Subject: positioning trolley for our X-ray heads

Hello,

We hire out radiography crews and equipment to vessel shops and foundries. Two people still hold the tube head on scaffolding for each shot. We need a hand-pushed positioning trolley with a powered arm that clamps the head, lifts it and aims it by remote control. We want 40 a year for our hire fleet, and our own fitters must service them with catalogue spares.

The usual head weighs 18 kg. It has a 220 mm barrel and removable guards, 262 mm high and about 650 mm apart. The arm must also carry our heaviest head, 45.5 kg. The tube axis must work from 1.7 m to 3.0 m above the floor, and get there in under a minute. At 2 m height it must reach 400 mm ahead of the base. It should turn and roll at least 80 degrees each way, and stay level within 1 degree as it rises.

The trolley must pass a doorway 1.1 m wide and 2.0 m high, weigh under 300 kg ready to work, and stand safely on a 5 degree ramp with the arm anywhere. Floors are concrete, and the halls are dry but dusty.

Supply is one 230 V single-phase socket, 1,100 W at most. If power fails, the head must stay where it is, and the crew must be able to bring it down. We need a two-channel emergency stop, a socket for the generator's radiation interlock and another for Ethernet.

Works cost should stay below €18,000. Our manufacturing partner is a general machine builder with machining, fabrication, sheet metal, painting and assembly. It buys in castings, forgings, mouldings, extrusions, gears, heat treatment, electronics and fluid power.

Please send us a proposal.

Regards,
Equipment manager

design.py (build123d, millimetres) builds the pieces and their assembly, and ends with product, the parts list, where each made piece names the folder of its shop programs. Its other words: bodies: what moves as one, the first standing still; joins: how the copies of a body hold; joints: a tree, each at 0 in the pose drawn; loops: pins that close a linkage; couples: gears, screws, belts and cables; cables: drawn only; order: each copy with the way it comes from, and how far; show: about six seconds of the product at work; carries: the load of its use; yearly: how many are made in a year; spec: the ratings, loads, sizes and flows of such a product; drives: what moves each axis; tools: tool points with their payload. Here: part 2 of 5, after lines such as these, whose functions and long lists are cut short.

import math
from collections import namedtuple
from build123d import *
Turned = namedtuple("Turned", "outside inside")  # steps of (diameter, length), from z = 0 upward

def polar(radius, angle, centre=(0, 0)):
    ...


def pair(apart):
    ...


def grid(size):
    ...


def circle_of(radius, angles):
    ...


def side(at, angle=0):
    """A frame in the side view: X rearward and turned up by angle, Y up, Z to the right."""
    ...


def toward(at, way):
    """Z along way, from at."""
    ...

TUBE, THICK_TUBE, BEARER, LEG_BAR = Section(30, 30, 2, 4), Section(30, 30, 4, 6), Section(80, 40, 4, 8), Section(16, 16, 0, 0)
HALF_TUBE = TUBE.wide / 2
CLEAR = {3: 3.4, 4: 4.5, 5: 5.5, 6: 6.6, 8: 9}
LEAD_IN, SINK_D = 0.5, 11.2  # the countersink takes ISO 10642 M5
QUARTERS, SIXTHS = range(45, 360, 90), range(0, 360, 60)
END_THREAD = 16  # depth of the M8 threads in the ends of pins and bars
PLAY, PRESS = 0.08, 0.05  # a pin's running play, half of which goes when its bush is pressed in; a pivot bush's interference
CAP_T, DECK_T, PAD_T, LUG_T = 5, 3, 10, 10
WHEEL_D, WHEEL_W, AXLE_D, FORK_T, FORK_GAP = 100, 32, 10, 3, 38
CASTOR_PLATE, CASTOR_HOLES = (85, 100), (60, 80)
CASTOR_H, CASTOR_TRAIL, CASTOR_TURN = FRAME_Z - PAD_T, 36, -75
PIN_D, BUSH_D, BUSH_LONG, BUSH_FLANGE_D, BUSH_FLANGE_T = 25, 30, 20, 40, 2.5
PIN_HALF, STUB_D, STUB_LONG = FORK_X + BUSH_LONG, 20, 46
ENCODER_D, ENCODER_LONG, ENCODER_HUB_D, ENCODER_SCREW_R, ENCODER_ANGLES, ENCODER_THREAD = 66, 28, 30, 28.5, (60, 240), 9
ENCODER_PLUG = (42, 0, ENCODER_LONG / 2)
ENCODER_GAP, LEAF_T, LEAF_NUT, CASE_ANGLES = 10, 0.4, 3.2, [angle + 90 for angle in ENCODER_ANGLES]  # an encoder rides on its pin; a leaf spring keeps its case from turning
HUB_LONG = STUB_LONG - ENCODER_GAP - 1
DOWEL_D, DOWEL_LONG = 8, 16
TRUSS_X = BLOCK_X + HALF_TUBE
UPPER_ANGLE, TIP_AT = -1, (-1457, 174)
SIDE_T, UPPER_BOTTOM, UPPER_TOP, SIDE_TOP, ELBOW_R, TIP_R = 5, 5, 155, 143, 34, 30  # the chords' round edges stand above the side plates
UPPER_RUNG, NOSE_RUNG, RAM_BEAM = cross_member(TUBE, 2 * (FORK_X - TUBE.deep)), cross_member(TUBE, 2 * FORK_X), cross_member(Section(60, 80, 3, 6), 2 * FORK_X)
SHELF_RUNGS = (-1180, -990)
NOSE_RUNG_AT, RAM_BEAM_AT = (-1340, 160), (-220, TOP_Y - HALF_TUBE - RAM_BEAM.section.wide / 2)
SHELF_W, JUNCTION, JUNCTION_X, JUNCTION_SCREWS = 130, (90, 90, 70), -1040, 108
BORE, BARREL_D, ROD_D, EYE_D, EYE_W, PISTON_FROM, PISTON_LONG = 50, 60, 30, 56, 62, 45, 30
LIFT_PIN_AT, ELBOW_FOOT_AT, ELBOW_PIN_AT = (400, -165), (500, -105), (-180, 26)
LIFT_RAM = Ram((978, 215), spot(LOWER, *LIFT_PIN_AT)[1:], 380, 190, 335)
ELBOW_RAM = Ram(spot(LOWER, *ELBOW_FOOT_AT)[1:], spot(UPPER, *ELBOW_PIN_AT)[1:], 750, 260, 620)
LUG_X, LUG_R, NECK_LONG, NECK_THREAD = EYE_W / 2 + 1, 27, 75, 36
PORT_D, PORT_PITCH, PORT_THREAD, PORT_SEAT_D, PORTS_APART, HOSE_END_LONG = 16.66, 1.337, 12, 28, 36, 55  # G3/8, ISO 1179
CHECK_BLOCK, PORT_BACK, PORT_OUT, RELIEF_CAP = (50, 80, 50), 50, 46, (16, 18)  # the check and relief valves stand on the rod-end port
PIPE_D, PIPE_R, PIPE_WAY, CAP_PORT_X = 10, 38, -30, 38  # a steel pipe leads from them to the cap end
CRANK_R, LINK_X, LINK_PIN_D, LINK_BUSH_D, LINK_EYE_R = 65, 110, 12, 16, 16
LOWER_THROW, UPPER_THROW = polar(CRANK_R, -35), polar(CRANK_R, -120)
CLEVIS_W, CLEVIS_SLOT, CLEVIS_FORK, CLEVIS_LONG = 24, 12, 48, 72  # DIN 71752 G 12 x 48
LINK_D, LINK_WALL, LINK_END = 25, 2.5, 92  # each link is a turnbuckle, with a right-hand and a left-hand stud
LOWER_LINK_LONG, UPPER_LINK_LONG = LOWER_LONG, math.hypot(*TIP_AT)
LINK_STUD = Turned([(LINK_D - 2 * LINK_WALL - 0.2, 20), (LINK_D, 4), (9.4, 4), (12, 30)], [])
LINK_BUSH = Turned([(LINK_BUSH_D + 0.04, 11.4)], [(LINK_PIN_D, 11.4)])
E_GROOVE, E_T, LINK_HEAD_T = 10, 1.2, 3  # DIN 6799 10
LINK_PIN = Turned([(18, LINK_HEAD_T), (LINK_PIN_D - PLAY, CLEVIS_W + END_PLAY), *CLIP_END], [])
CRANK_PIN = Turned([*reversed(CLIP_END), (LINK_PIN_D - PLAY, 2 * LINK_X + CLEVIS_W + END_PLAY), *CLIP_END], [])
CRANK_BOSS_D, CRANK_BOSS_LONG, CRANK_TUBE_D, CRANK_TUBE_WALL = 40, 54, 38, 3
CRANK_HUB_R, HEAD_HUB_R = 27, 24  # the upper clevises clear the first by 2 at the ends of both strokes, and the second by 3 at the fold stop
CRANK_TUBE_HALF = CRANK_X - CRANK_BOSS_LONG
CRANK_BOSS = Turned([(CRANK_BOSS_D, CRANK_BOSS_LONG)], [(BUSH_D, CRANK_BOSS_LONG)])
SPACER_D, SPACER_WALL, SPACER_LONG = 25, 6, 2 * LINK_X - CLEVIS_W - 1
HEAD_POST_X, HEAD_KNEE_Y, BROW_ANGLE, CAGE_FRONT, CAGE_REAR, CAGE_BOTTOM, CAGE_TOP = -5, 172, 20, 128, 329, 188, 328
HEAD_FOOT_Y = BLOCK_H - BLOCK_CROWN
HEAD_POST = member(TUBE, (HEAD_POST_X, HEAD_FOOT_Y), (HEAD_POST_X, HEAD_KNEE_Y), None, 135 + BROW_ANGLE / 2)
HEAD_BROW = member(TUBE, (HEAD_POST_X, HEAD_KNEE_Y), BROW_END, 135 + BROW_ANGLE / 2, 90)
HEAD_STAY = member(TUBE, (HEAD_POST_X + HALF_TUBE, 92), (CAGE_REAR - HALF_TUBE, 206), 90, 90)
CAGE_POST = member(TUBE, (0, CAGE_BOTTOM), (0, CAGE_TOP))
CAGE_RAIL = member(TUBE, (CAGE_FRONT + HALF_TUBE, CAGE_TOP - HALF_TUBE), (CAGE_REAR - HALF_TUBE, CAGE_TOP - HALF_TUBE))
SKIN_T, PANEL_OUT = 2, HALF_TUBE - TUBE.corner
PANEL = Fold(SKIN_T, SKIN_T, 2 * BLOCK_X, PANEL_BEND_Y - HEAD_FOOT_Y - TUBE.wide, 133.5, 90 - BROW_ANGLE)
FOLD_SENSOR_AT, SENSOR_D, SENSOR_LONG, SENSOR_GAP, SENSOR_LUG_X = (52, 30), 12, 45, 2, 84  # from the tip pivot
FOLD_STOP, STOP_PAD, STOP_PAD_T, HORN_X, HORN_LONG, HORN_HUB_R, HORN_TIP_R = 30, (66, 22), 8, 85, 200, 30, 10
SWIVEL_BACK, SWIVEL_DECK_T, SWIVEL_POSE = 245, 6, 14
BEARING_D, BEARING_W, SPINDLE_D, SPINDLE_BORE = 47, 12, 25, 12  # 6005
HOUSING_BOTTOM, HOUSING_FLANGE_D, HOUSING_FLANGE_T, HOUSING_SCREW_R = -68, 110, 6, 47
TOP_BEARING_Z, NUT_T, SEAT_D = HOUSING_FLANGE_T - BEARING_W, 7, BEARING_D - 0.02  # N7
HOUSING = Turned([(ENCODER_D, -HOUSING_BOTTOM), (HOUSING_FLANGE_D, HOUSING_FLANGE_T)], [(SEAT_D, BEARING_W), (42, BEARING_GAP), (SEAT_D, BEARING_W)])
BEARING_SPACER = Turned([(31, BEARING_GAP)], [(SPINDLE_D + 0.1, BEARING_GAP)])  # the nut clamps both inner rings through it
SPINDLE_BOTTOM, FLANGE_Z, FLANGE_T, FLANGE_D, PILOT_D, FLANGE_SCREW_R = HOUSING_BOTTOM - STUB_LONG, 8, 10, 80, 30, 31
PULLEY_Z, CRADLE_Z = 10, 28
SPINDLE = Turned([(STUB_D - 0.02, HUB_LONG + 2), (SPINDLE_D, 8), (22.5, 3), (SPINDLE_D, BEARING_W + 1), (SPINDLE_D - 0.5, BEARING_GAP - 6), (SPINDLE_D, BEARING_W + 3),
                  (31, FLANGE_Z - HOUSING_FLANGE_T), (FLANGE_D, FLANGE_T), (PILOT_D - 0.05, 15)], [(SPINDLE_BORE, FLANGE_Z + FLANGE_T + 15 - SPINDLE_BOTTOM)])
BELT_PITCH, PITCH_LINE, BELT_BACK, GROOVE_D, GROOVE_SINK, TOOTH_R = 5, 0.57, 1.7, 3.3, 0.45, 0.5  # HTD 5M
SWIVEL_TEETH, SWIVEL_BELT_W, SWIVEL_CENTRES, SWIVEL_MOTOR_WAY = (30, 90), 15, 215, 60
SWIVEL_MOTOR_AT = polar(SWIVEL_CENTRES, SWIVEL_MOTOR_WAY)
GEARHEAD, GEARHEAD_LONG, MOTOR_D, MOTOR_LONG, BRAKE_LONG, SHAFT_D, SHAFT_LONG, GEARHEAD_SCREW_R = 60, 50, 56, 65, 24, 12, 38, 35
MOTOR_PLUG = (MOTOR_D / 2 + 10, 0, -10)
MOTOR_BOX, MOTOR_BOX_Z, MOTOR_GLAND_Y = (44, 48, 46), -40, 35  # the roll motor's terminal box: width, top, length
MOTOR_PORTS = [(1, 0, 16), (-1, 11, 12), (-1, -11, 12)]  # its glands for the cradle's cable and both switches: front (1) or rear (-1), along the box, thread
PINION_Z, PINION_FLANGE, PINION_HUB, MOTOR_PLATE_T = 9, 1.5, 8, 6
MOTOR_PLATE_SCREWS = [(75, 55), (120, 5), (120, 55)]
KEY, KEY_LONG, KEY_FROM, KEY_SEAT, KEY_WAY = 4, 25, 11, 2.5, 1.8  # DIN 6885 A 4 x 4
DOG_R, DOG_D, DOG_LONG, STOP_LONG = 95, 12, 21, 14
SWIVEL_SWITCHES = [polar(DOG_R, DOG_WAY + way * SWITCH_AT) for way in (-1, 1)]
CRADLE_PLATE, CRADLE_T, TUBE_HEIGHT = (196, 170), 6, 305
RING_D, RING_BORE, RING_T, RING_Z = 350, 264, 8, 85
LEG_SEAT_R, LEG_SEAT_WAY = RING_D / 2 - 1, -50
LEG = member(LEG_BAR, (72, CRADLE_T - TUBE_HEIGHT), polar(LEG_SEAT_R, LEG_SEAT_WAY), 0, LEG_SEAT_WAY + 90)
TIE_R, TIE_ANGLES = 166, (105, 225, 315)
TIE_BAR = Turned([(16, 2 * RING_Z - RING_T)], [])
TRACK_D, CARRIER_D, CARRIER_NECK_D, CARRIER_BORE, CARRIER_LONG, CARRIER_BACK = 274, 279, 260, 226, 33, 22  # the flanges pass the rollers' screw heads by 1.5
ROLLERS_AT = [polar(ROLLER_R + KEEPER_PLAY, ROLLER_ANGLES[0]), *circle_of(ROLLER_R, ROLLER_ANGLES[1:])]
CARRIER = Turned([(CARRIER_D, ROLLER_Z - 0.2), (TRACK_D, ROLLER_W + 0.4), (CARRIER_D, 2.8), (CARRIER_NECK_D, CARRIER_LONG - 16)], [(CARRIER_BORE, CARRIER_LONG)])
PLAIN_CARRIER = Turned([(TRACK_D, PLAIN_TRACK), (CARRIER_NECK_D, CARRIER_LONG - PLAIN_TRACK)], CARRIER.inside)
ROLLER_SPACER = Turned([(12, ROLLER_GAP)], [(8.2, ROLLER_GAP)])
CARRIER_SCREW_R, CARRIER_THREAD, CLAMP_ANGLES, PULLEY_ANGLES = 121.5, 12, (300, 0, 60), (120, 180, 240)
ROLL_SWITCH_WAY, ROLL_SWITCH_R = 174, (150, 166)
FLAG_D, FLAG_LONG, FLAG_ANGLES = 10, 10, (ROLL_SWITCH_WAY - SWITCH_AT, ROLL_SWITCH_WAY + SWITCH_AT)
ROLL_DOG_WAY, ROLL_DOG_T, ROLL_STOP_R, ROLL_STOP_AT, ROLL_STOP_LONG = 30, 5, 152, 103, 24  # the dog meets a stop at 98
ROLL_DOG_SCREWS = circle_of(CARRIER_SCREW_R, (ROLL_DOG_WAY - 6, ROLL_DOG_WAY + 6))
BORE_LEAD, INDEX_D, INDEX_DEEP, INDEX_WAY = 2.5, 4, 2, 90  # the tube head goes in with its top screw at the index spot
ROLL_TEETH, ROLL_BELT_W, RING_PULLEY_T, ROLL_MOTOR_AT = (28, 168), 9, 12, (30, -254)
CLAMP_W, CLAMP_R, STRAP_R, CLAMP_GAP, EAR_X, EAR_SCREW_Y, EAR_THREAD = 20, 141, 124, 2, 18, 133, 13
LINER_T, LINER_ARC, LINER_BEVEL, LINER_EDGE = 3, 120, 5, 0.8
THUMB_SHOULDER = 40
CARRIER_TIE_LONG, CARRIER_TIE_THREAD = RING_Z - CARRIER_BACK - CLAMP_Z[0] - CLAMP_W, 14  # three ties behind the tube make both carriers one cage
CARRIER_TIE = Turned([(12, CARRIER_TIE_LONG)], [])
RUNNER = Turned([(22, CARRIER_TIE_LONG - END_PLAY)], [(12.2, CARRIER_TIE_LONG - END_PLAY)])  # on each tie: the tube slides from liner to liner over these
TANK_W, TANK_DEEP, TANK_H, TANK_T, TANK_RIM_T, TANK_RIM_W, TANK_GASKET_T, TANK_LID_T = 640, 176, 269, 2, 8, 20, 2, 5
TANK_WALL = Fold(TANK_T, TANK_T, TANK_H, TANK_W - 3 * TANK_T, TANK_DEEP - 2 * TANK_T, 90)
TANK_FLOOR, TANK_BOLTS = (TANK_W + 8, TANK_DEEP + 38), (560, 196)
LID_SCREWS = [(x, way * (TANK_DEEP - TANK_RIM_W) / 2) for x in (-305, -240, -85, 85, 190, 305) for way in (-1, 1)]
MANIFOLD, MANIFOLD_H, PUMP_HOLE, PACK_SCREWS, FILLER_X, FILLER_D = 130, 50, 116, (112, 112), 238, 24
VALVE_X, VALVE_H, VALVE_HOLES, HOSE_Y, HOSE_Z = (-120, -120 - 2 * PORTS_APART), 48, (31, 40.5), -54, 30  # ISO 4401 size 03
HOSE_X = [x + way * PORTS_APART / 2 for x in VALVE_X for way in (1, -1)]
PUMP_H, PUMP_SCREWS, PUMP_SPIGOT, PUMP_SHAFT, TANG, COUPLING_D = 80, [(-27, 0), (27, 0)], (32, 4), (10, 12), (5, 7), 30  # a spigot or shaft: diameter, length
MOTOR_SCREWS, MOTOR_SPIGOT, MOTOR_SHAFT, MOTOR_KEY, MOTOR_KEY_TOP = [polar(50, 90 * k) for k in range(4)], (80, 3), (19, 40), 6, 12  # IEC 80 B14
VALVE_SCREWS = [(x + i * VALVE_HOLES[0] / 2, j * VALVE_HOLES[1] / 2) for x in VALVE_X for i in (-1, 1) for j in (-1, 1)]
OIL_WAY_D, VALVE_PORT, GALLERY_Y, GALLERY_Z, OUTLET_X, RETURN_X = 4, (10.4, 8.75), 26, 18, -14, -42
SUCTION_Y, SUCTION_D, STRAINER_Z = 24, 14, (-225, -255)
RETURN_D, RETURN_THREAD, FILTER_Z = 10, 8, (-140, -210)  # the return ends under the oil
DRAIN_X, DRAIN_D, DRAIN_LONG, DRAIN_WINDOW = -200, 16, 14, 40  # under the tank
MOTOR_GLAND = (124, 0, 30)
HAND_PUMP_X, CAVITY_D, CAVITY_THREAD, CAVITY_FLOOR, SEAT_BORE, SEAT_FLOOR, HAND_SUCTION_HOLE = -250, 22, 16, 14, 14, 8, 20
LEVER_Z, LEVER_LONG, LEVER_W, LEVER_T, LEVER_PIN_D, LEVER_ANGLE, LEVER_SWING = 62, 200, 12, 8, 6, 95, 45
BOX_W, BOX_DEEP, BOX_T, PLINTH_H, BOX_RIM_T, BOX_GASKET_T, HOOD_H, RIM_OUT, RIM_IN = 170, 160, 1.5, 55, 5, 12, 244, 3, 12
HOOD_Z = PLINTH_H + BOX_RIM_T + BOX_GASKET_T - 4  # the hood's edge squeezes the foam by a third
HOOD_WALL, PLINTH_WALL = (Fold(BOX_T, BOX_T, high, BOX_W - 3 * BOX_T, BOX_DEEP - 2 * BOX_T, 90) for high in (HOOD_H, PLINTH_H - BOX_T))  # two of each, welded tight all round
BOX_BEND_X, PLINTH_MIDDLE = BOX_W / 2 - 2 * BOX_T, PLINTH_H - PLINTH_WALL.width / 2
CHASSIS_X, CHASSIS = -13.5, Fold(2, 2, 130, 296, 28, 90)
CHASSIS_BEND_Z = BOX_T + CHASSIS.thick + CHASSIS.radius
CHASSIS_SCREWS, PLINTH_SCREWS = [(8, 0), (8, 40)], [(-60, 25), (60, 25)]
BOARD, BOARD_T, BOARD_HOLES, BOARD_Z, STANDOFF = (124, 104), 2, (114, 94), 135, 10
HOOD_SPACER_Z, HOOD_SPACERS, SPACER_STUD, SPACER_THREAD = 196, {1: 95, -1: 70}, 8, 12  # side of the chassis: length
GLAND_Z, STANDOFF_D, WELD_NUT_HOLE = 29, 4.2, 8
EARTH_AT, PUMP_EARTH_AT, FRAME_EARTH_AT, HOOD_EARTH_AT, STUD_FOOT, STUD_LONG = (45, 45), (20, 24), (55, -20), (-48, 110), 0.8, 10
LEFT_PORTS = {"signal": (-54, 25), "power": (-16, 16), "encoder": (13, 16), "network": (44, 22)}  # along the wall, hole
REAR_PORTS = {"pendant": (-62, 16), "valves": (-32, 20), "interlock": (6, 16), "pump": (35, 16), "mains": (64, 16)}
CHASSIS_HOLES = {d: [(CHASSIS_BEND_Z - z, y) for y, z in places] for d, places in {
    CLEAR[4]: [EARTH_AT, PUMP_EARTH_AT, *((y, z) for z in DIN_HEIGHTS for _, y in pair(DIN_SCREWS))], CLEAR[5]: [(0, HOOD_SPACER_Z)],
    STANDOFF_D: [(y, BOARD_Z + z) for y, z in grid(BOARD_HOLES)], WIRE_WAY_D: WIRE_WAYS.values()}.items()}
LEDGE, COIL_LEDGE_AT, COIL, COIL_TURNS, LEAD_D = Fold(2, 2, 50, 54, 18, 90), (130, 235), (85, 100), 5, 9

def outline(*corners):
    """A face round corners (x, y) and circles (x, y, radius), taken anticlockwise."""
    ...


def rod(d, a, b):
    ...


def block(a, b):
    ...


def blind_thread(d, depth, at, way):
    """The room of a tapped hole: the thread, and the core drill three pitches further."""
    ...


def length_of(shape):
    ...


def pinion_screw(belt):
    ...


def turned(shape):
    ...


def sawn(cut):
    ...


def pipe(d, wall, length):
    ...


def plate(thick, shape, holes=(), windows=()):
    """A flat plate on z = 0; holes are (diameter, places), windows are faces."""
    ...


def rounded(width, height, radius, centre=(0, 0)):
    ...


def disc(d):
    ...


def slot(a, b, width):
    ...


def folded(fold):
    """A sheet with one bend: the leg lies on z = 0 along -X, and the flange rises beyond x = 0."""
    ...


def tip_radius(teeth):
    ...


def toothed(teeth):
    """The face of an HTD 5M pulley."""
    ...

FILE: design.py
def make_nose_rung():
    return sawn(NOSE_RUNG)


def make_ram_beam():
    return sawn(RAM_BEAM)


def make_arm_lug():
    (x, y), (deep, long, _, _) = RAM_BEAM_AT, RAM_BEAM.section
    under, rear = y - deep / 2, x + long / 2
    shape = outline((x - 32, under), (*ELBOW_PIN_AT, LUG_R), (rear + 20, y + 15), (rear, y + 15), (rear, under))
    return plate(LUG_T, shape, [(PIN_D, [ELBOW_PIN_AT])])


def make_shelf():
    front, rear = SHELF_RUNGS[0] - 8, SHELF_RUNGS[1] + 8
    return plate(DECK_T, rounded(rear - front, SHELF_W, 5, ((front + rear) / 2 - JUNCTION_X, 0)), [(CLEAR[5], pair(JUNCTION_SCREWS))])


def make_stop_pad():
    return plate(STOP_PAD_T, rounded(*STOP_PAD, 3))


def make_sensor_lug():
    """It stands on the nose rung; its origin is the tip pivot."""
    x, top, half = NOSE_RUNG_AT[0] - TIP_AT[0], NOSE_RUNG_AT[1] - TIP_AT[1] + HALF_TUBE, HALF_TUBE - TUBE.corner
    return plate(SIDE_T, outline((x - half, top), (x + half, top), (x + half, top + 12), (*FOLD_SENSOR_AT, 12)), [(SENSOR_D + 0.3, [FOLD_SENSOR_AT])])


# ---- Levelling
def make_crank_plate():
    shape = outline((0, 0, CRANK_HUB_R), (-25, -22), (*UPPER_THROW, LINK_EYE_R), (6, -36), (*LOWER_THROW, LINK_EYE_R))
    return plate(LUG_T, shape, [(CRANK_BOSS_D + 0.3, [(0, 0)]), (LINK_BUSH_D, [UPPER_THROW, LOWER_THROW])])


def make_stop_horn():
    return plate(LUG_T, outline((0, 0, HORN_HUB_R), (HORN_LONG, 0, HORN_TIP_R)), [(CRANK_BOSS_D + 0.3, [(0, 0)])])


def make_crank_boss():
    return turned(CRANK_BOSS)


def make_crank_tube():
    with BuildPart() as part:
        add(pipe(CRANK_TUBE_D, CRANK_TUBE_WALL, 2 * CRANK_TUBE_HALF))
        add(rod(6, (0, 0, CRANK_TUBE_HALF), (CRANK_TUBE_D, 0, CRANK_TUBE_HALF)), mode=Mode.SUBTRACT)  # M6 grease nipple
    return part.part


def make_crank_spacer():
    return pipe(SPACER_D, SPACER_WALL, SPACER_LONG)


def make_lower_link():
    return pipe(LINK_D, LINK_WALL, LOWER_LINK_LONG - 2 * LINK_END)


def make_upper_link():
    return pipe(LINK_D, LINK_WALL, UPPER_LINK_LONG - 2 * LINK_END)


def make_link_stud():
    return turned(LINK_STUD)


def make_left_link_stud():
    """Its thread is left-handed."""
    return turned(LINK_STUD)


def make_link_bush():
    return turned(LINK_BUSH)


def make_link_pin():
    return turned(LINK_PIN)


def make_crank_pin():
    return turned(CRANK_PIN)


# ---- Head bracket
def make_head_post():
    return sawn(HEAD_POST)


def make_head_brow():
    return sawn(HEAD_BROW)


def make_head_stay():
    return sawn(HEAD_STAY)


def make_cage_post():
    return sawn(CAGE_POST)


def make_cage_rail():
    return sawn(CAGE_RAIL)


def make_head_panel():
    return folded(PANEL)


def make_cage_side():
    shape = rounded(CAGE_REAR - CAGE_FRONT + 20, CAGE_TOP - CAGE_BOTTOM - 10, 3, ((CAGE_FRONT + CAGE_REAR) / 2, (CAGE_BOTTOM + CAGE_TOP) / 2))
    return plate(SKIN_T, shape, windows=[outline((152, 240, 2), (282, 228, 2), (226, 256, 2)), slot((156, 262), (204, 270), 9), slot((246, 268), (282, 250), 11)])


def make_head_lug():
    """Welded under the lowest rung and up its back; its waist lets the clevis swing in as the arm folds."""
    back, top = HEAD_POST_X + HALF_TUBE, HEAD_FOOT_Y + TUBE.wide - TUBE.corner
    shape = outline((HEAD_POST_X - 12, HEAD_FOOT_Y), (*UPPER_THROW, LINK_EYE_R), (0, -26), (0, 0, HEAD_HUB_R), (back + 24, HEAD_FOOT_Y), (back + 20, top), (back, top), (back, HEAD_FOOT_Y))
    return plate(LUG_T, shape, [(PIN_D + 1, [(0, 0)]), (LINK_BUSH_D, [UPPER_THROW])])


def make_swivel_deck():
    shape = rounded(2 * TRUSS_X + 24, CAGE_REAR - CAGE_FRONT + 24, 3, (0, (CAGE_FRONT + CAGE_REAR) / 2 - SWIVEL_BACK))
    return plate(SWIVEL_DECK_T, shape, [(ENCODER_D + 0.3, [(0, 0)]), (5, circle_of(HOUSING_SCREW_R, QUARTERS)), (6, MOTOR_PLATE_SCREWS), (CLEAR[8], SWIVEL_SWITCHES)])


def make_stop_pin():
    return pipe(DOG_D, 0, STOP_LONG)


# ---- Swivel
def make_spindle_housing():
    with BuildPart() as part:
        add(turned(HOUSING))
        with Locations(*((*at, length_of(HOUSING)) for at in circle_of(HOUSING_SCREW_R, QUARTERS))):
            CounterSinkHole(CLEAR[5] / 2, SINK_D / 2, HOUSING_FLANGE_T, 90)
        for at in circle_of(ENCODER_SCREW_R, ENCODER_ANGLES):
            add(blind_thread(4, ENCODER_THREAD, (*at, 0), (0, 0, 1)), mode=Mode.SUBTRACT)
    return part.part


def make_spindle():
    with BuildPart() as part:
        add(turned(SPINDLE))
        with Locations(*((*at, FLANGE_Z + FLANGE_T - SPINDLE_BOTTOM) for at in circle_of(FLANGE_SCREW_R, SIXTHS))):
            Hole(6 / 2, FLANGE_T)
    return part.part


def make_bearing_spacer():
    return turned(BEARING_SPACER)


def make_swivel_motor_plate():
    shape = outline(*((*at, 14) for at in MOTOR_PLATE_SCREWS[:2]), (*SWIVEL_MOTOR_AT, 44))
    screws = [polar(GEARHEAD_SCREW_R, angle, SWIVEL_MOTOR_AT) for angle in QUARTERS]
    slots = [slot(*(polar(way * 3, SWIVEL_MOTOR_WAY, at) for way in (-1, 1)), CLEAR[6]) for at in MOTOR_PLATE_SCREWS]  # tension the belt
    return plate(MOTOR_PLATE_T, shape, [(PILOT_D + 0.3, [SWIVEL_MOTOR_AT]), (CLEAR[5], screws)], slots)


# ---- Cradle
def make_cradle_base():
    return plate(CRADLE_T, rounded(*CRADLE_PLATE, 8), [(PILOT_D + 0.2, [(0, 0)]), (CLEAR[6], circle_of(FLANGE_SCREW_R, SIXTHS))])


def make_stop_dog():
    return pipe(DOG_D, 0, DOG_LONG)


def make_roll_stop():
    return pipe(DOG_D, 0, ROLL_STOP_LONG)


def make_cradle_leg():
    return sawn(LEG)


def make_cradle_ring():
    with BuildPart() as part:
        add(plate(RING_T, disc(RING_D), [(RING_BORE, [(0, 0)]), (CLEAR[8], circle_of(TIE_R, TIE_ANGLES)), (8, ROLLERS_AT),
                                         (4, [polar(r, ROLL_SWITCH_WAY) for r in ROLL_SWITCH_R])]))
        for way in (LEG_SEAT_WAY, 180 - LEG_SEAT_WAY):  # flats for the legs
            split(bisect_by=Plane((*polar(LEG_SEAT_R, way), 0), z_dir=(*polar(1, way), 0)), keep=Keep.BOTTOM)
    return part.part


def make_roll_motor_plate():
    drop = CRADLE_T - TUBE_HEIGHT - ROLL_MOTOR_AT[1]
    slots = [slot((x, y - 2), (x, y + 2), d) for d, places in ((PILOT_D + 0.4, [(0, 0)]), (CLEAR[5], circle_of(GEARHEAD_SCREW_R, QUARTERS))) for x, y in places]
    return plate(MOTOR_PLATE_T, outline((-34, drop), (34, drop), (28, 30, 6), (-28, 30, 6)), windows=slots)


def tapped_bar(shape, d, depth):
    with BuildPart() as part:
        add(turned(shape))
        for z, way in ((0, 1), (length_of(shape), -1)):
            add(blind_thread(d, depth, (0, 0, z), (0, 0, way)), mode=Mode.SUBTRACT)
    return part.part


def make_tie_bar():
    return tapped_bar(TIE_BAR, 8, END_THREAD)


def make_carrier_tie():
    return tapped_bar(CARRIER_TIE, 5, CARRIER_TIE_THREAD)


def make_runner():
    return turned(RUNNER)


def make_roll_dog():
    shape = outline((*ROLL_DOG_SCREWS[0], 6.5), (*polar(ROLL_STOP_R, ROLL_DOG_WAY), DOG_D / 2), (*ROLL_DOG_SCREWS[1], 6.5))
    return plate(ROLL_DOG_T, shape, [(CLEAR[5], ROLL_DOG_SCREWS)])


def make_roller_spacer():
    return turned(ROLLER_SPACER)


def carrier_ring(shape, flag_angle):
    with BuildPart() as part:
        add(turned(shape))
        Cone(CARRIER_BORE / 2 + BORE_LEAD, CARRIER_BORE / 2 - 1, BORE_LEAD + 1, align=(Align.CENTER, Align.CENTER, Align.MIN), mode=Mode.SUBTRACT)
        with Locations(*circle_of(CARRIER_SCREW_R, CLAMP_ANGLES)):
            Hole(CLEAR[5] / 2)
        add(blind_thread(5, CARRIER_THREAD, (*polar(CARRIER_SCREW_R, flag_angle), 0), (0, 0, 1)), mode=Mode.SUBTRACT)
    return part.part

def make_plain_carrier():
    return carrier_ring(PLAIN_CARRIER, FLAG_ANGLES[1])


def make_carrier():
    with BuildPart() as part:
        add(carrier_ring(CARRIER, FLAG_ANGLES[0]))
        for at in circle_of(CARRIER_SCREW_R, PULLEY_ANGLES):
            add(blind_thread(5, CARRIER_THREAD, (*at, CARRIER_LONG), (0, 0, -1)), mode=Mode.SUBTRACT)
        for at in ROLL_DOG_SCREWS:
            add(blind_thread(5, CARRIER_THREAD, (*at, 0), (0, 0, 1)), mode=Mode.SUBTRACT)
        add(rod(INDEX_D, *((*polar(CARRIER_SCREW_R, INDEX_WAY), z) for z in (0, INDEX_DEEP))), mode=Mode.SUBTRACT)
    return part.part


def make_ring_pulley():
    with BuildPart() as part:
        add(plate(RING_PULLEY_T, toothed(ROLL_TEETH[1]), [(CARRIER_BORE, [(0, 0)]), (CLEAR[5], circle_of(CARRIER_SCREW_R, CLAMP_ANGLES))]))
        with Locations(*((*at, RING_PULLEY_T) for at in circle_of(CARRIER_SCREW_R, PULLEY_ANGLES))):
            CounterSinkHole(CLEAR[5] / 2, SINK_D / 2, RING_PULLEY_T, 90)
    return part.part


def make_clamp_saddle():
    with BuildPart() as part:
        add(plate(CLAMP_W, disc(2 * CLAMP_R), [(CARRIER_BORE, [(0, 0)]), (CLEAR[5], circle_of(CARRIER_SCREW_R, CLAMP_ANGLES))]))
        split(bisect_by=Plane.YZ.offset(CLAMP_GAP), keep=Keep.TOP)
        for way in (-1, 1):
            add(blind_thread(5, EAR_THREAD, (CLAMP_GAP, way * EAR_SCREW_Y, CLAMP_W / 2), (1, 0, 0)), mode=Mode.SUBTRACT)
    return part.part


def make_clamp_strap():
    with BuildPart() as part:
        with BuildSketch():
            Circle(STRAP_R)
            Rectangle(2 * EAR_X, 2 * CLAMP_R)
            Circle(CARRIER_BORE / 2, mode=Mode.SUBTRACT)
        extrude(amount=CLAMP_W)
        split(bisect_by=Plane.YZ.offset(-CLAMP_GAP), keep=Keep.BOTTOM)
        for way in (-1, 1):
            add(rod(CLEAR[5], (0, way * EAR_SCREW_Y, CLAMP_W / 2), (-EAR_X, way * EAR_SCREW_Y, CLAMP_W / 2)), mode=Mode.SUBTRACT)
    return part.part


def make_clamp_liner():
    """Both edges are bevelled, so that the tube rides up them."""
    back = CARRIER_BORE / 2
    with BuildPart() as part:
        with BuildSketch(Plane.XZ):
            Polygon((back, 0), (back, CLAMP_W), (back - LINER_EDGE, CLAMP_W), (back - LINER_T, CLAMP_W - LINER_BEVEL), (back - LINER_T, LINER_BEVEL), (back - LINER_EDGE, 0), align=None)
        revolve(axis=Axis.Z, revolution_arc=LINER_ARC)
    return part.part


# ---- Tank
def make_tank_wall():
    return folded(TANK_WALL)


def make_tank_floor():
    return plate(DECK_T, rounded(*TANK_FLOOR, 6), [(CLEAR[6], grid(TANK_BOLTS)), (DRAIN_D, [(DRAIN_X, 0)])])


def make_ledge():
    return folded(LEDGE)


def tank_frame(thick, hole):
    return plate(thick, rounded(TANK_W, TANK_DEEP, 4), [(hole, LID_SCREWS)], [rounded(TANK_W - 2 * TANK_RIM_W, TANK_DEEP - 2 * TANK_RIM_W, 8)])


def make_tank_rim():
    return tank_frame(TANK_RIM_T, 6)


def make_tank_gasket():
    return tank_frame(TANK_GASKET_T, CLEAR[6])


def make_tank_lid():
    return plate(TANK_LID_T, rounded(TANK_W, TANK_DEEP, 4), [(CLEAR[6], LID_SCREWS), (PUMP_HOLE, [(0, 0)]), (CLEAR[6], grid(PACK_SCREWS)), (FILLER_D, [(FILLER_X, 0)]),
                                                             (HAND_SUCTION_HOLE, [(HAND_PUMP_X, 0)])])


# ---- Control box
def make_plinth():
    """Its leg is the rear wall, and its flange the left one."""
    with BuildPart() as part:
        add(folded(PLINTH_WALL))
        for x, d in REAR_PORTS.values():
            with Locations((-BOX_BEND_X - x, PLINTH_MIDDLE - GLAND_Z)):
                Hole((d + 0.3) / 2, BOX_T)
        for y, d in LEFT_PORTS.values():
            add(rod(d + 0.3, *((x, PLINTH_MIDDLE - GLAND_Z, BOX_DEEP / 2 - y) for x in (0, 2 * BOX_T))), mode=Mode.SUBTRACT)
    return part.part


def make_plinth_front():
    return folded(PLINTH_WALL)


def make_plinth_floor():
    return plate(BOX_T, rounded(BOX_W, BOX_DEEP, 2 * BOX_T), [(CLEAR[6], [*CHASSIS_SCREWS, *PLINTH_SCREWS, FRAME_EARTH_AT])])


def box_frame(thick):
    return plate(thick, rounded(BOX_W + 2 * RIM_OUT, BOX_DEEP + 2 * RIM_OUT, 4), windows=[rounded(BOX_W - 2 * RIM_IN, BOX_DEEP - 2 * RIM_IN, 3)])


def make_box_rim():
    return box_frame(BOX_RIM_T)


def make_box_gasket():
    return box_frame(BOX_GASKET_T)


def make_hood_wall():
    with BuildPart() as part:
        add(folded(HOOD_WALL))
        add(rod(CLEAR[5], *((x, HOOD_Z + HOOD_H / 2 - HOOD_SPACER_Z, BOX_DEEP / 2) for x in (0, 2 * BOX_T))), mode=Mode.SUBTRACT)
    return part.part


def make_hood_top():
    return plate(BOX_T, rounded(BOX_W, BOX_DEEP, 2 * BOX_T))


def make_chassis():
    with BuildPart() as part:
        add(folded(CHASSIS))
        for d, places in CHASSIS_HOLES.items():
            with Locations(*places):
                Hole(d / 2, CHASSIS.thick)
        for x, y in CHASSIS_SCREWS:
            add(rod(CLEAR[6], (0, y, x - CHASSIS_X), (CHASSIS_BEND_Z, y, x - CHASSIS_X)), mode=Mode.SUBTRACT)
    return part.part


def make_drive_board():
    return plate(BOARD_T, rounded(*BOARD, 2), [(3.2, grid(BOARD_HOLES))])


# ---- Bought: fasteners
def hexagon(flats, low, high):
    return Solid.extrude(outline(*circle_of(flats / math.sqrt(3), SIXTHS)).moved(Pos(0, 0, low)), (0, 0, high - low))


def screw(head, d, length, key, top):
    """head: (diameter, z) corners from the shank outward and up; key: the socket's flats."""
    with BuildPart() as part:
        with BuildSketch(Plane.XZ):
            Polygon((0, -length), (d / 2 - 0.4, -length), (d / 2, 0.4 - length), *((size / 2, z) for size, z in head), (0, top), align=None)
        revolve(axis=Axis.Z)
        add(hexagon(key, top - 0.45 * d, top), mode=Mode.SUBTRACT)
    return part.part


def cap_screw(d, length):
    head, key = {3: (5.5, 2.5), 4: (7, 3), 5: (8.5, 4), 6: (10, 5), 8: (13, 6)}[d]
    return screw([(d, 0), (head, 0), (head, 0.9 * d), (head - 0.2 * d, d)], d, length, key, d)


def button_screw(d, length):
    head, key = {4: (7.6, 2.5), 5: (9.5, 3), 6: (10.5, 4), 8: (14, 5)}[d]
    return screw([(d, 0), (head, 0), (head, 0.1 * d), (0.8 * head, 0.36 * d), (1.25 * key, 0.55 * d)], d, length, key, 0.55 * d)


def sunk_screw(length):
    return screw([(5, (5 - SINK_D) / 2), (SINK_D, 0)], 5, length, 3, 0)


def set_screw(d, length):
    return screw([(d, 0)], d, length, d / 2, 0)


def hex_bolt(d, length):
    flats, high = {6: (10, 4), 8: (13, 5.3)}[d]
    with BuildPart() as part:
        add([hexagon(flats, 0, high), rod(d, (0, 0, 0), (0, 0, -length))])
    return part.part


def nut(d, flats, high):
    with BuildPart() as part:
        add(hexagon(flats, 0, high))
        Hole(d / 2)
    return part.part


def make_lock_nut():
    with BuildPart() as part:
        add([hexagon(8, 0, 4.7), rod(7.2, (0, 0, 4.7), (0, 0, 6.2))])
        Hole(5 / 2)
    return part.part


def make_weld_nut():
    with BuildPart() as part:
        add([hexagon(11, 0, 5), rod(WELD_NUT_HOLE - 0.2, (0, 0, 0), (0, 0, -0.8))])
        Hole(6 / 2)
    return part.part


def weld_stud(foot_d, foot):
    with BuildPart() as part:
        add([rod(foot_d, (0, 0, 0), (0, 0, foot)), rod(4, (0, 0, 0), (0, 0, STUD_LONG))])
    return part.part


def make_thumb_screw():
    with BuildPart() as part:
        add([rod(5, (0, 0, -30), (0, 0, 0)), rod(10, (0, 0, 0), (0, 0, THUMB_SHOULDER)), rod(20, (0, 0, THUMB_SHOULDER), (0, 0, THUMB_SHOULDER + 4))])
    return part.part


def make_dowel():
    with BuildPart() as part:
        add(pipe(DOWEL_D, 0, DOWEL_LONG))
        chamfer(part.edges().filter_by(GeomType.CIRCLE), 0.8)
    return part.part


def make_e_clip():
    with BuildPart() as part:
        add(plate(E_T, disc(20), [(E_GROOVE, [(0, 0)])]))
        Box(20, 8.3, 4 * E_T, align=(Align.MIN, Align.CENTER, Align.CENTER), mode=Mode.SUBTRACT)
    return part.part


def make_grease_nipple():
    with BuildPart() as part:
        add([rod(6, (0, 0, -5.5), (0, 0, 0)), hexagon(7, 0, 3), rod(4, (0, 0, 3), (0, 0, 7))])
        with Locations((0, 0, 8)):
            Sphere(3)
    return part.part


def make_clevis():
    half = CLEVIS_W / 2
    with BuildPart() as part:
        extrude(outline((-14, -7), (-9, -half), (CLEVIS_FORK + 12, -half), (CLEVIS_FORK + 12, half), (-9, half), (-14, 7)), amount=half, both=True)
        add(rod(20, (CLEVIS_FORK, 0, 0), (CLEVIS_LONG, 0, 0)))
        Box(2 * CLEVIS_FORK, CLEVIS_W, CLEVIS_SLOT, mode=Mode.SUBTRACT)
        Hole(LINK_PIN_D / 2)
        add(rod(12, (CLEVIS_FORK, 0, 0), (CLEVIS_LONG, 0, 0)), mode=Mode.SUBTRACT)
    return part.part


def make_spindle_nut():
    with BuildPart() as part:
        add(turned(Turned([(38, NUT_T - 1), (31, 1)], [(SPINDLE_D, NUT_T)])))
        with PolarLocations(19, 4):
            Box(4, 5, 2 * NUT_T, mode=Mode.SUBTRACT)
    return part.part


def inner_ring(bore, land, width):
    return pipe(land, (land - bore) / 2, width)


def outer_ring(land, outside, width):
    """With its seals, which lie below the faces."""
    with BuildPart() as part:
        add(pipe(outside, (outside - land) / 2, width))
        with Locations((0, 0, 0), (0, 0, width)):
            Cylinder((outside + land) / 4 + 1, 0.6, mode=Mode.SUBTRACT)
    return part.part


# ---- Bought: castors
def make_wheel():
    with BuildPart() as part:
        Cylinder(WHEEL_D / 2, WHEEL_W)
        fillet(part.edges().filter_by(GeomType.CIRCLE), 10)
        with Locations((0, 0, -WHEEL_W / 2), (0, 0, WHEEL_W / 2)):
            Cylinder(34, 10, mode=Mode.SUBTRACT)
        Cylinder(13, FORK_GAP - 1)
        Hole(AXLE_D / 2 + 0.05)
    return part.part


def castor_plate():
    return plate(FORK_T, rounded(*CASTOR_PLATE, 8), [(CLEAR[8], grid(CASTOR_HOLES))]).moved(Pos(0, 0, -FORK_T))


def castor_fork(top, trail):
    """Two cheeks and the axle, hanging from z = top."""
    axle, half = (trail, WHEEL_D / 2 - CASTOR_H), FORK_GAP / 2
    cheek = plate(FORK_T, outline((-27, top), (*axle, 13), (trail / 2 + 27, top)))
    return [*(side((0, 0)) * Pos(0, 0, x) * cheek for x in (half, -half - FORK_T)), rod(AXLE_D, (-half, *axle), (half, *axle)),
            *(rod(15, (way * half, *axle), (way * (half + 7), *axle)) for way in (-1, 1))]


def make_fixed_castor():
    with BuildPart() as part:
        add([castor_plate(), *castor_fork(-FORK_T, 0), block((-FORK_GAP / 2 - 1, -62, -16.1), (FORK_GAP / 2 + 1, 0, -13))])
        extrude(side((0, 0)) * outline((-55, -14), (-72, -16), (-92, -8), (-93, -11), (-72, -23), (-55, -22)), amount=16, both=True)  # brake pedal, ahead of the base
    return part.part


def make_castor_top():
    with BuildPart() as part:
        add([castor_plate(), rod(58, (0, 0, -FORK_T), (0, 0, -10)), rod(14, (0, 0, -10), (0, 0, -17)), rod(22, (0, 0, -16.2), (0, 0, -19))])
    return part.part


def make_swivel_fork():
    half = FORK_GAP / 2 + FORK_T
    with BuildPart() as part:
        add([rod(62, (0, 0, -10.1), (0, 0, -16.1)), block((-half, 0, -13), (half, 62, -16.1)), *castor_fork(-16, CASTOR_TRAIL)])
        extrude(side((0, 0)) * outline((55, -22), (84, -24), (122, -8), (121, -5), (84, -16), (55, -14)), amount=16, both=True)  # brake pedal
        add(rod(14.1, (0, 0, -10), (0, 0, -17)), mode=Mode.SUBTRACT)
    return part.part


# ---- Bought: hydraulics
def eye(x):
    return pipe(EYE_D, (EYE_D - PIN_D) / 2, EYE_W).moved(Pos(x, 0, -EYE_W / 2))


def hose_ports(ram):
    """The mouths of a cylinder's two ports, which face its foot: for the cap end, then the rod end."""
    return [(ram.barrel - PORT_BACK - CHECK_BLOCK[0] / 2, way * PORTS_APART / 2, -PORT_OUT) for way in (1, -1)]


def barrel(ram):
    """Both hoses end in one block of two pilot-operated check valves, each opened by the other's pressure.
    A relief valve on each locked side opens into the other side's hose."""
    at, (long, wide, high), line = ram.barrel - PORT_BACK, CHECK_BLOCK, polar(PIPE_R, PIPE_WAY)
    cap_port, rod_port = hose_ports(ram)
    with BuildPart() as part:
        add([eye(0), rod(BARREL_D, (22, 0, 0), (ram.barrel, 0, 0))])
        add(block((at - long / 2, -wide / 2, -PORT_OUT - 18), (at + long / 2, wide / 2, high - PORT_OUT - 18)))
        add([rod(RELIEF_CAP[0], (at, *port[1:]), (at + long / 2 + RELIEF_CAP[1], *port[1:])) for port in (cap_port, rod_port)])
        add([rod(PIPE_D, (CAP_PORT_X, *line), (at, *line)), rod(PIPE_D + 4, (CAP_PORT_X, 0, 0), (CAP_PORT_X, *polar(PIPE_R + 6, PIPE_WAY)))])
        add(rod(BORE, (PISTON_FROM, 0, 0), (PISTON_FROM + PISTON_LONG + ram.stroke, 0, 0)), mode=Mode.SUBTRACT)
        add([rod(ROD_D + 0.1, (PISTON_FROM, 0, 0), (ram.barrel, 0, 0)), rod(ROD_D + 6, (PISTON_FROM, 0, 0), (at + 5, 0, 0))], mode=Mode.SUBTRACT)
        add([rod(PORT_D, port, (port[0] + PORT_THREAD + 2, *port[1:])) for port in (cap_port, rod_port)], mode=Mode.SUBTRACT)
        add(oil_way(cap_port, (at, *cap_port[1:]), (at, *line), (CAP_PORT_X, *line), (CAP_PORT_X, 0, 0), (PISTON_FROM, 0, 0)), mode=Mode.SUBTRACT)
        add(oil_way(rod_port, (at, *rod_port[1:]), (at, 0, 0)), mode=Mode.SUBTRACT)
    return part.part


def make_hose_end():
    """An adapter with its bonded seal, a swivel nut and the crimped ferrule."""
    with BuildPart() as part:
        add([rod(PORT_D, (0, 0, -PORT_THREAD), (0, 0, 28)), rod(23.8, (0, 0, 0), (0, 0, 2)), hexagon(22, 2, 9), hexagon(22, 12, 26), rod(19, (0, 0, 28), (0, 0, HOSE_END_LONG))])
        Hole(OIL_WAY_D / 2)
    return part.part


def piston_rod(ram, end):
    """Its origin is the rod's eye."""
    back = PISTON_FROM - ram.closed
    with BuildPart() as part:
        add([rod(BORE - 0.1, (back, 0, 0), (back + PISTON_LONG, 0, 0)), rod(ROD_D, (back, 0, 0), (-end, 0, 0))])
    return part.part


def make_lift_barrel():
    return barrel(LIFT_RAM)


def make_elbow_barrel():
    return barrel(ELBOW_RAM)


def make_lift_rod():
    with BuildPart() as part:
        add([piston_rod(LIFT_RAM, 22), eye(0)])
    return part.part


def make_elbow_rod():
    return piston_rod(ELBOW_RAM, NECK_LONG - NECK_THREAD)


def make_elbow_rod_eye():
    with BuildPart() as part:
        add([eye(0), rod(40, (-NECK_LONG, 0, 0), (-18, 0, 0))])
        add(rod(ROD_D, (-NECK_LONG, 0, 0), (NECK_THREAD + 4 - NECK_LONG, 0, 0)), mode=Mode.SUBTRACT)
    return part.part


def oil_way(*points):
    """Drillings from point to point, each run a little past its ends."""
    past = lambda a, b: tuple(Vector(a) + (Vector(a) - Vector(b)).normalized() * 3)
    return [rod(OIL_WAY_D + k % 2 / 2, past(a, b), past(b, a)) for k, (a, b) in enumerate(zip(points, points[1:]))]


def oil_ways():
    """Pressure and return galleries to both valves, the hand pump's way into the first, and each valve's two ways to its work ports."""
    ways = oil_way((HAND_PUMP_X, 0, GALLERY_Z), (HAND_PUMP_X, GALLERY_Y, GALLERY_Z))
    for way, at, end in ((1, OUTLET_X, HAND_PUMP_X), (-1, RETURN_X, VALVE_X[1] + VALVE_PORT[0])):
        ports = [x - way * VALVE_PORT[0] for x in VALVE_X]
        ways += oil_way((at, way * GALLERY_Y, -TANK_LID_T), (at, way * GALLERY_Y, GALLERY_Z), (end, way * GALLERY_Y, GALLERY_Z))
        for x in ports:
            ways += oil_way((x, way * GALLERY_Y, GALLERY_Z), (x, 0, GALLERY_Z), (x, 0, MANIFOLD_H))
    for (x, way), port_x in zip(((x, way) for x in VALVE_X for way in (1, -1)), HOSE_X):
        ways += oil_way((x, way * VALVE_PORT[1], MANIFOLD_H), (x, way * VALVE_PORT[1], HOSE_Z), (port_x, way * VALVE_PORT[1], HOSE_Z), (port_x, HOSE_Y, HOSE_Z))
    return ways


def cavity_step(d, low, high=MANIFOLD_H):
    """A round on the hand pump's axis."""
    return rod(d, (HAND_PUMP_X, 0, low), (HAND_PUMP_X, 0, high))


def make_pump_manifold():
    half = MANIFOLD / 2
    with BuildPart() as part:
        add(plate(14, rounded(MANIFOLD, MANIFOLD, 6), [(6, grid(PACK_SCREWS))]))
        add([block((-half, -44, 10), (half, 44, MANIFOLD_H)), rod(PUMP_HOLE - 0.4, (0, 0, -TANK_LID_T), (0, 0, MANIFOLD_H))])
        add(block((-half, -36, 10), (HAND_PUMP_X - 25, 36, MANIFOLD_H)))  # valve section
        add([cavity_step(HAND_SUCTION_HOLE + 14, 0, 10), cavity_step(HAND_SUCTION_HOLE - 2, -TANK_LID_T, 0)])  # the hand pump's suction boss, sealed on the lid
        add([cavity_step(CAVITY_D, MANIFOLD_H - CAVITY_THREAD - 3), cavity_step(CAVITY_D - 2, CAVITY_FLOOR), cavity_step(SEAT_BORE, SEAT_FLOOR),
             cavity_step(RETURN_D - 3, 0), cavity_step(RETURN_D, -TANK_LID_T, RETURN_THREAD + 2 - TANK_LID_T)], mode=Mode.SUBTRACT)
        add([rod(24, (half, 15, 30), (half + 18, 15, 30)), rod(14, (half, 15, 30), (half + 36, 15, 30))])  # relief valve
        add([rod(PORT_SEAT_D, (x, -36, HOSE_Z), (x, HOSE_Y, HOSE_Z)) for x in HOSE_X])  # work ports, G3/8
        add([rod(PORT_D, (x, HOSE_Y, HOSE_Z), (x, HOSE_Y + PORT_THREAD + 2, HOSE_Z)) for x in HOSE_X], mode=Mode.SUBTRACT)
        add([rod(d, (*at, -TANK_LID_T), (*at, MANIFOLD_H)) for d, at in ((PUMP_SPIGOT[0], (0, 0)), *((CLEAR[6], at) for at in MOTOR_SCREWS))], mode=Mode.SUBTRACT)
        add(rod(MOTOR_SPIGOT[0], (0, 0, MANIFOLD_H - MOTOR_SPIGOT[1] - 0.5), (0, 0, MANIFOLD_H)), mode=Mode.SUBTRACT)  # register, in line with the pump's
        add(rod(RETURN_D, *((RETURN_X, -GALLERY_Y, z - TANK_LID_T) for z in (0, RETURN_THREAD + 2))), mode=Mode.SUBTRACT)
        add([*(rod(8, (*at, -TANK_LID_T), (*at, 12)) for at in PUMP_SCREWS), *(rod(5, (*at, MANIFOLD_H), (*at, MANIFOLD_H - 12)) for at in VALVE_SCREWS)], mode=Mode.SUBTRACT)
        add(oil_ways(), mode=Mode.SUBTRACT)
    return part.part


def spigot(size, way):
    return rod(size[0] - 0.03, (0, 0, 0), (0, 0, way * size[1]))


def shaft_room(shaft, way):
    return [rod(shaft[0] + PLAY, (0, 0, -way * shaft[1]), (0, 0, way * 30)), rod(shaft[0] + 8, (0, 0, way * 30), (0, 0, way * 36))]


def drive_shaft(d, length):
    """Stands out of its case along +Z."""
    return [rod(d + 7.8, (0, 0, -35.9), (0, 0, -30.1)), rod(d, (0, 0, -31), (0, 0, length))]


def tang(play):
    """The flatted end of the pump's shaft."""
    d, low, high = PUMP_SHAFT[0] + play, PUMP_SHAFT[1] - TANG[1], PUMP_SHAFT[1] + 4 * play
    return rod(d, (0, 0, low), (0, 0, high)) & block((-d, -(TANG[0] + play) / 2, low), (d, (TANG[0] + play) / 2, high))


def make_motor_shaft():
    with BuildPart() as part:
        add([*drive_shaft(*MOTOR_SHAFT), block((0, -MOTOR_KEY / 2, 6), (MOTOR_KEY_TOP, MOTOR_KEY / 2, MOTOR_SHAFT[1] - 2))])
    return part.part


def make_pump_shaft():
    with BuildPart() as part:
        add([*drive_shaft(PUMP_SHAFT[0], PUMP_SHAFT[1] - TANG[1]), tang(0)])
    return part.part


def make_pump_motor():
    with BuildPart() as part:
        add([spigot(MOTOR_SPIGOT, -1), rod(120, (0, 0, 0), (0, 0, 30)), rod(150, (0, 0, 30), (0, 0, 235)), rod(175, (0, 0, 235), (0, 0, 315))])
        fillet(part.edges().sort_by(Axis.Z)[-1], 22)
        with Locations((0, 0, 135)), PolarLocations(78, 24):
            Box(14, 3, 190)  # cooling ribs
        add(plate(138, rounded(78, 96, 6, (108, 0))).moved(Pos(0, 0, 50)))  # terminal and capacitor box
        add(rod(22, (*MOTOR_GLAND[:2], 50), MOTOR_GLAND))
        add(shaft_room(MOTOR_SHAFT, 1), mode=Mode.SUBTRACT)
        add([rod(6, (*at, 0), (*at, 14)) for at in MOTOR_SCREWS], mode=Mode.SUBTRACT)
        with Locations((0, 0, 315)), PolarLocations(42, 12):
            Box(34, 8, 8, mode=Mode.SUBTRACT)  # fan grille
    return part.part


def make_gear_pump():
    with BuildPart() as part:
        add(plate(PUMP_H, rounded(70, 84, 16), [(CLEAR[8], PUMP_SCREWS)]).moved(Pos(0, 0, -PUMP_H)))
        add(spigot(PUMP_SPIGOT, 1))
        add(shaft_room(PUMP_SHAFT, -1), mode=Mode.SUBTRACT)
        add([rod(SUCTION_D + 4, (0, SUCTION_Y, -PUMP_H), (0, SUCTION_Y, STRAINER_Z[0])), rod(62, *((0, SUCTION_Y, z) for z in STRAINER_Z))])  # suction pipe and strainer
        add([rod(SUCTION_D, (0, SUCTION_Y, STRAINER_Z[1]), (0, SUCTION_Y, -60)), rod(40, (0, SUCTION_Y - 4, -62), (0, SUCTION_Y - 4, -50)),  # up to the gear chamber
             rod(OIL_WAY_D, (OUTLET_X, GALLERY_Y, -52), (OUTLET_X, GALLERY_Y, 0))], mode=Mode.SUBTRACT)
    return part.part


def make_pump_coupling():
    """From the pump's face upward."""
    faces, low, half = MANIFOLD_H + TANK_LID_T, PUMP_SHAFT[1] - TANG[1], (MOTOR_KEY + PLAY) / 2
    floor = faces - MOTOR_SHAFT[1] - 0.3
    with BuildPart() as part:
        add(turned(Turned([(COUPLING_D, faces - MOTOR_SPIGOT[1] - 1 - low)], [])).moved(Pos(0, 0, low)))
        add([tang(PLAY), rod(MOTOR_SHAFT[0] + PLAY, (0, 0, floor), (0, 0, faces)), block((0, -half, floor), (MOTOR_KEY_TOP + 0.3, half, faces))], mode=Mode.SUBTRACT)
    return part.part


def dip_pipe(d, ends):
    """It hangs from the manifold, with a filter of diameter d between these heights."""
    with BuildPart() as part:
        add([rod(RETURN_D, (0, 0, RETURN_THREAD), (0, 0, ends[0])), rod(d, *((0, 0, z) for z in ends))])
        Hole(RETURN_D / 2 - 1.5)
    return part.part


def make_hand_pump():
    """A cartridge on z = 0."""
    pivot, tip, outlet = side((0, LEVER_Z)), SEAT_FLOOR + 1 - MANIFOLD_H, GALLERY_Z - MANIFOLD_H
    swing = outline(*((*at, LEVER_W / 2 + 0.02) for at in ((0, 0), polar(40, LEVER_ANGLE - LEVER_SWING), polar(40, LEVER_ANGLE))))
    with BuildPart() as part:
        add([rod(SEAT_BORE - 0.05, (0, 0, tip), (0, 0, 0)), rod(CAVITY_D, (0, 0, -CAVITY_THREAD), (0, 0, 0)), hexagon(27, 0, 10), rod(26, (0, 0, 10), (0, 0, LEVER_Z - 14))])
        add(block((-10, -18, LEVER_Z - 14), (10, 18, LEVER_Z + 16)))
        extrude(pivot * swing, amount=LEVER_T / 2 + 0.2, both=True, mode=Mode.SUBTRACT)
        add(rod(LEVER_PIN_D, (-12, 0, LEVER_Z), (12, 0, LEVER_Z)))
        add(oil_way((0, 0, tip), (0, 0, outlet), (0, SEAT_BORE / 2, outlet)), mode=Mode.SUBTRACT)
    return part.part


def make_pump_lever():
    with BuildPart() as part:
        add(plate(LEVER_T, slot((0, 0), (LEVER_LONG - 50, 0), LEVER_W), [(LEVER_PIN_D + 0.1, [(0, 0)])]).moved(Pos(0, 0, -LEVER_T / 2)))
        add(rod(22, (LEVER_LONG - 90, 0, 0), (LEVER_LONG, 0, 0)))  # grip
        fillet(part.edges().sort_by(Axis.X)[-1], 6)
    return part.part


def make_drain_plug():
    with BuildPart() as part:
        add([rod(DRAIN_D, (0, 0, -12), (0, 0, 0)), rod(21, (0, 0, 0), (0, 0, 4.5))])
        add(hexagon(8, -3, 4.5), mode=Mode.SUBTRACT)
    return part.part


def make_solenoid_valve():
    with BuildPart() as part:
        add([plate(VALVE_H, rounded(46, 72, 2), [(CLEAR[5], grid(VALVE_HOLES))]), *(rod(44, (0, way * 36, 25), (0, way * 92, 25)) for way in (-1, 1))])
        add([block((-14, way * 48, 40), (14, way * 76, 78)) for way in (-1, 1)])  # EN 175301 plugs
        add([rod(16, (0, way * 92, 25), (0, way * 104, 25)) for way in (-1, 1)])  # override buttons
    return part.part


def make_filler_cap():
    with BuildPart() as part:
        add([rod(FILLER_D, (0, 0, -12), (0, 0, 0)), rod(46, (0, 0, 0), (0, 0, 10)), rod(72, (0, 0, 10), (0, 0, 34))])
        fillet(part.edges().sort_by(Axis.Z)[-1], 8)
    return part.part


# ---- Bought: drives and sensors
def make_encoder():
    with BuildPart() as part:
        add(plate(ENCODER_LONG, disc(ENCODER_D), [(ENCODER_HUB_D + 0.1, [(0, 0)]), (CLEAR[4], circle_of(ENCODER_SCREW_R, CASE_ANGLES))]))
        add(rod(12, (30, 0, ENCODER_LONG / 2), ENCODER_PLUG))  # M12 plug
    return part.part


def make_encoder_hub():
    return turned(Turned([(ENCODER_HUB_D, ENCODER_LONG - 0.8), (38, 7.8)], [(STUB_D - 0.02, HUB_LONG)]))


def make_stator_coupling():
    """A ring of spring strip with two cranked tabs down to the seat and two up to the encoder's case."""
    root, half, middle = 24, 6, (ENCODER_GAP - LEAF_T) / 2
    with BuildPart() as part:
        add(pipe(2 * root, 3.5, LEAF_T).moved(Pos(0, 0, middle)))
        for angles, z in ((ENCODER_ANGLES, 0), (CASE_ANGLES, ENCODER_GAP - LEAF_T)):
            tab = [block((root - 2, -half, middle), (root, half, middle + LEAF_T)), block((root, -half, min(z, middle)), (root + LEAF_T, half, max(z, middle) + LEAF_T)),
                   block((root, -half, z), (ENCODER_D / 2, half, z + LEAF_T))]
            add([Rot(0, 0, angle) * leaf for angle in angles for leaf in tab])
        add([rod(7, (*at, ENCODER_GAP - LEAF_NUT), (*at, ENCODER_GAP)) for at in circle_of(ENCODER_SCREW_R, CASE_ANGLES)])  # captive nuts
        for d, angles in ((CLEAR[4], ENCODER_ANGLES), (4, CASE_ANGLES)):
            with Locations(*circle_of(ENCODER_SCREW_R, angles)):
                Hole(d / 2)
    return part.part


def make_gearhead():
    with BuildPart() as part:
        add(plate(GEARHEAD_LONG, rounded(GEARHEAD, GEARHEAD, 4)).moved(Pos(0, 0, -GEARHEAD_LONG)))
        add(rod(PILOT_D, (0, 0, 0), (0, 0, 3)))
        add([rod(5, (*at, 0), (*at, -12)) for at in circle_of(GEARHEAD_SCREW_R, QUARTERS)], mode=Mode.SUBTRACT)
        add([rod(SHAFT_D + 0.05, (0, 0, 3), (0, 0, -20)), rod(20, (0, 0, -20), (0, 0, -26))], mode=Mode.SUBTRACT)
    return part.part


def make_key():
    """As it lies in the output shaft."""
    with BuildPart() as part:
        with BuildSketch(Plane.YZ.offset(SHAFT_D / 2 - KEY_SEAT)):
            with Locations((0, KEY_FROM + KEY_LONG / 2)):
                SlotOverall(KEY_LONG, KEY, rotation=90)
        extrude(amount=KEY)
    return part.part


def make_output_shaft():
    with BuildPart() as part:
        add([rod(SHAFT_D, (0, 0, -21), (0, 0, SHAFT_LONG)), rod(19.8, (0, 0, -20.1), (0, 0, -25.9))])
        add(make_key(), mode=Mode.SUBTRACT)
    return part.part


def make_motor():
    with BuildPart() as part:
        add([block((-GEARHEAD / 2, -GEARHEAD / 2, 0), (GEARHEAD / 2, GEARHEAD / 2, -14)), rod(MOTOR_D, (0, 0, 0), (0, 0, -MOTOR_LONG))])
        fillet(part.edges().filter_by(Axis.Z).filter_by(lambda e: e.length < MOTOR_LONG / 2), 4)
    return part.part


def motor_port(way, z):
    return toward((way * MOTOR_BOX[0] / 2, MOTOR_GLAND_Y, MOTOR_BOX_Z + z), (way, 0, 0))


def make_roll_motor():
    wide, top, long = MOTOR_BOX
    with BuildPart() as part:
        add(block((-wide / 2, 0, MOTOR_BOX_Z - long / 2), (wide / 2, top, MOTOR_BOX_Z + long / 2)))
        fillet(part.edges().filter_by(Axis.Y), 2)
        add([make_motor(), *(motor_port(way, z) * gland(d) for way, z, d in MOTOR_PORTS)])
    return part.part


def make_motor_brake():
    with BuildPart() as part:
        add(rod(MOTOR_D, (0, 0, 0), (0, 0, -BRAKE_LONG)))
        fillet(part.edges().sort_by(Axis.Z)[0], 5)
    return part.part

def make_swivel_brake():
    with BuildPart() as part:
        add(make_motor_brake())
        add(rod(12, (0, 0, MOTOR_PLUG[2]), MOTOR_PLUG))  # M12 plug
    return part.part


def pinion(teeth, belt):
    top = 2 * PINION_FLANGE + belt + 2
    with BuildPart() as part:
        extrude(toothed(teeth), amount=top)
        add([rod(2 * tip_radius(teeth) + 7, (0, 0, z), (0, 0, z + PINION_FLANGE)) for z in (0, top - PINION_FLANGE)])
        add(rod(26, (0, 0, top), (0, 0, top + PINION_HUB)))
        Hole(SHAFT_D / 2)
        add(block((0, -KEY / 2, 0), (SHAFT_D / 2 + KEY_WAY, KEY / 2, top + PINION_HUB)), mode=Mode.SUBTRACT)
        add(rod(4, (0, 0, pinion_screw(belt)), (13, 0, pinion_screw(belt))), mode=Mode.SUBTRACT)
    return part.part


def make_swivel_pinion():
    return pinion(SWIVEL_TEETH[0], SWIVEL_BELT_W)


def make_roll_pinion():
    return pinion(ROLL_TEETH[0], ROLL_BELT_W)


def make_swivel_pulley():
    with BuildPart() as part:
        add(plate(CRADLE_Z - PULLEY_Z, toothed(SWIVEL_TEETH[1]), [(PILOT_D, [(0, 0)]), (CLEAR[6], circle_of(FLANGE_SCREW_R, SIXTHS))]))
        Hole(FLANGE_D / 2 + 1, FLANGE_Z + FLANGE_T - PULLEY_Z)
    return part.part


def belt(teeth, motor_at, width):
    run = lambda more: outline((0, 0, tip_radius(teeth[1]) + more), (*motor_at, tip_radius(teeth[0]) + more))
    return plate(width, run(BELT_BACK), windows=[run(0)])


def make_swivel_belt():
    return belt(SWIVEL_TEETH, SWIVEL_MOTOR_AT, SWIVEL_BELT_W)


def make_roll_belt():
    return belt(ROLL_TEETH, ROLL_MOTOR_AT, ROLL_BELT_W)


def make_swivel_switch():
    return pipe(8, 0, 30)
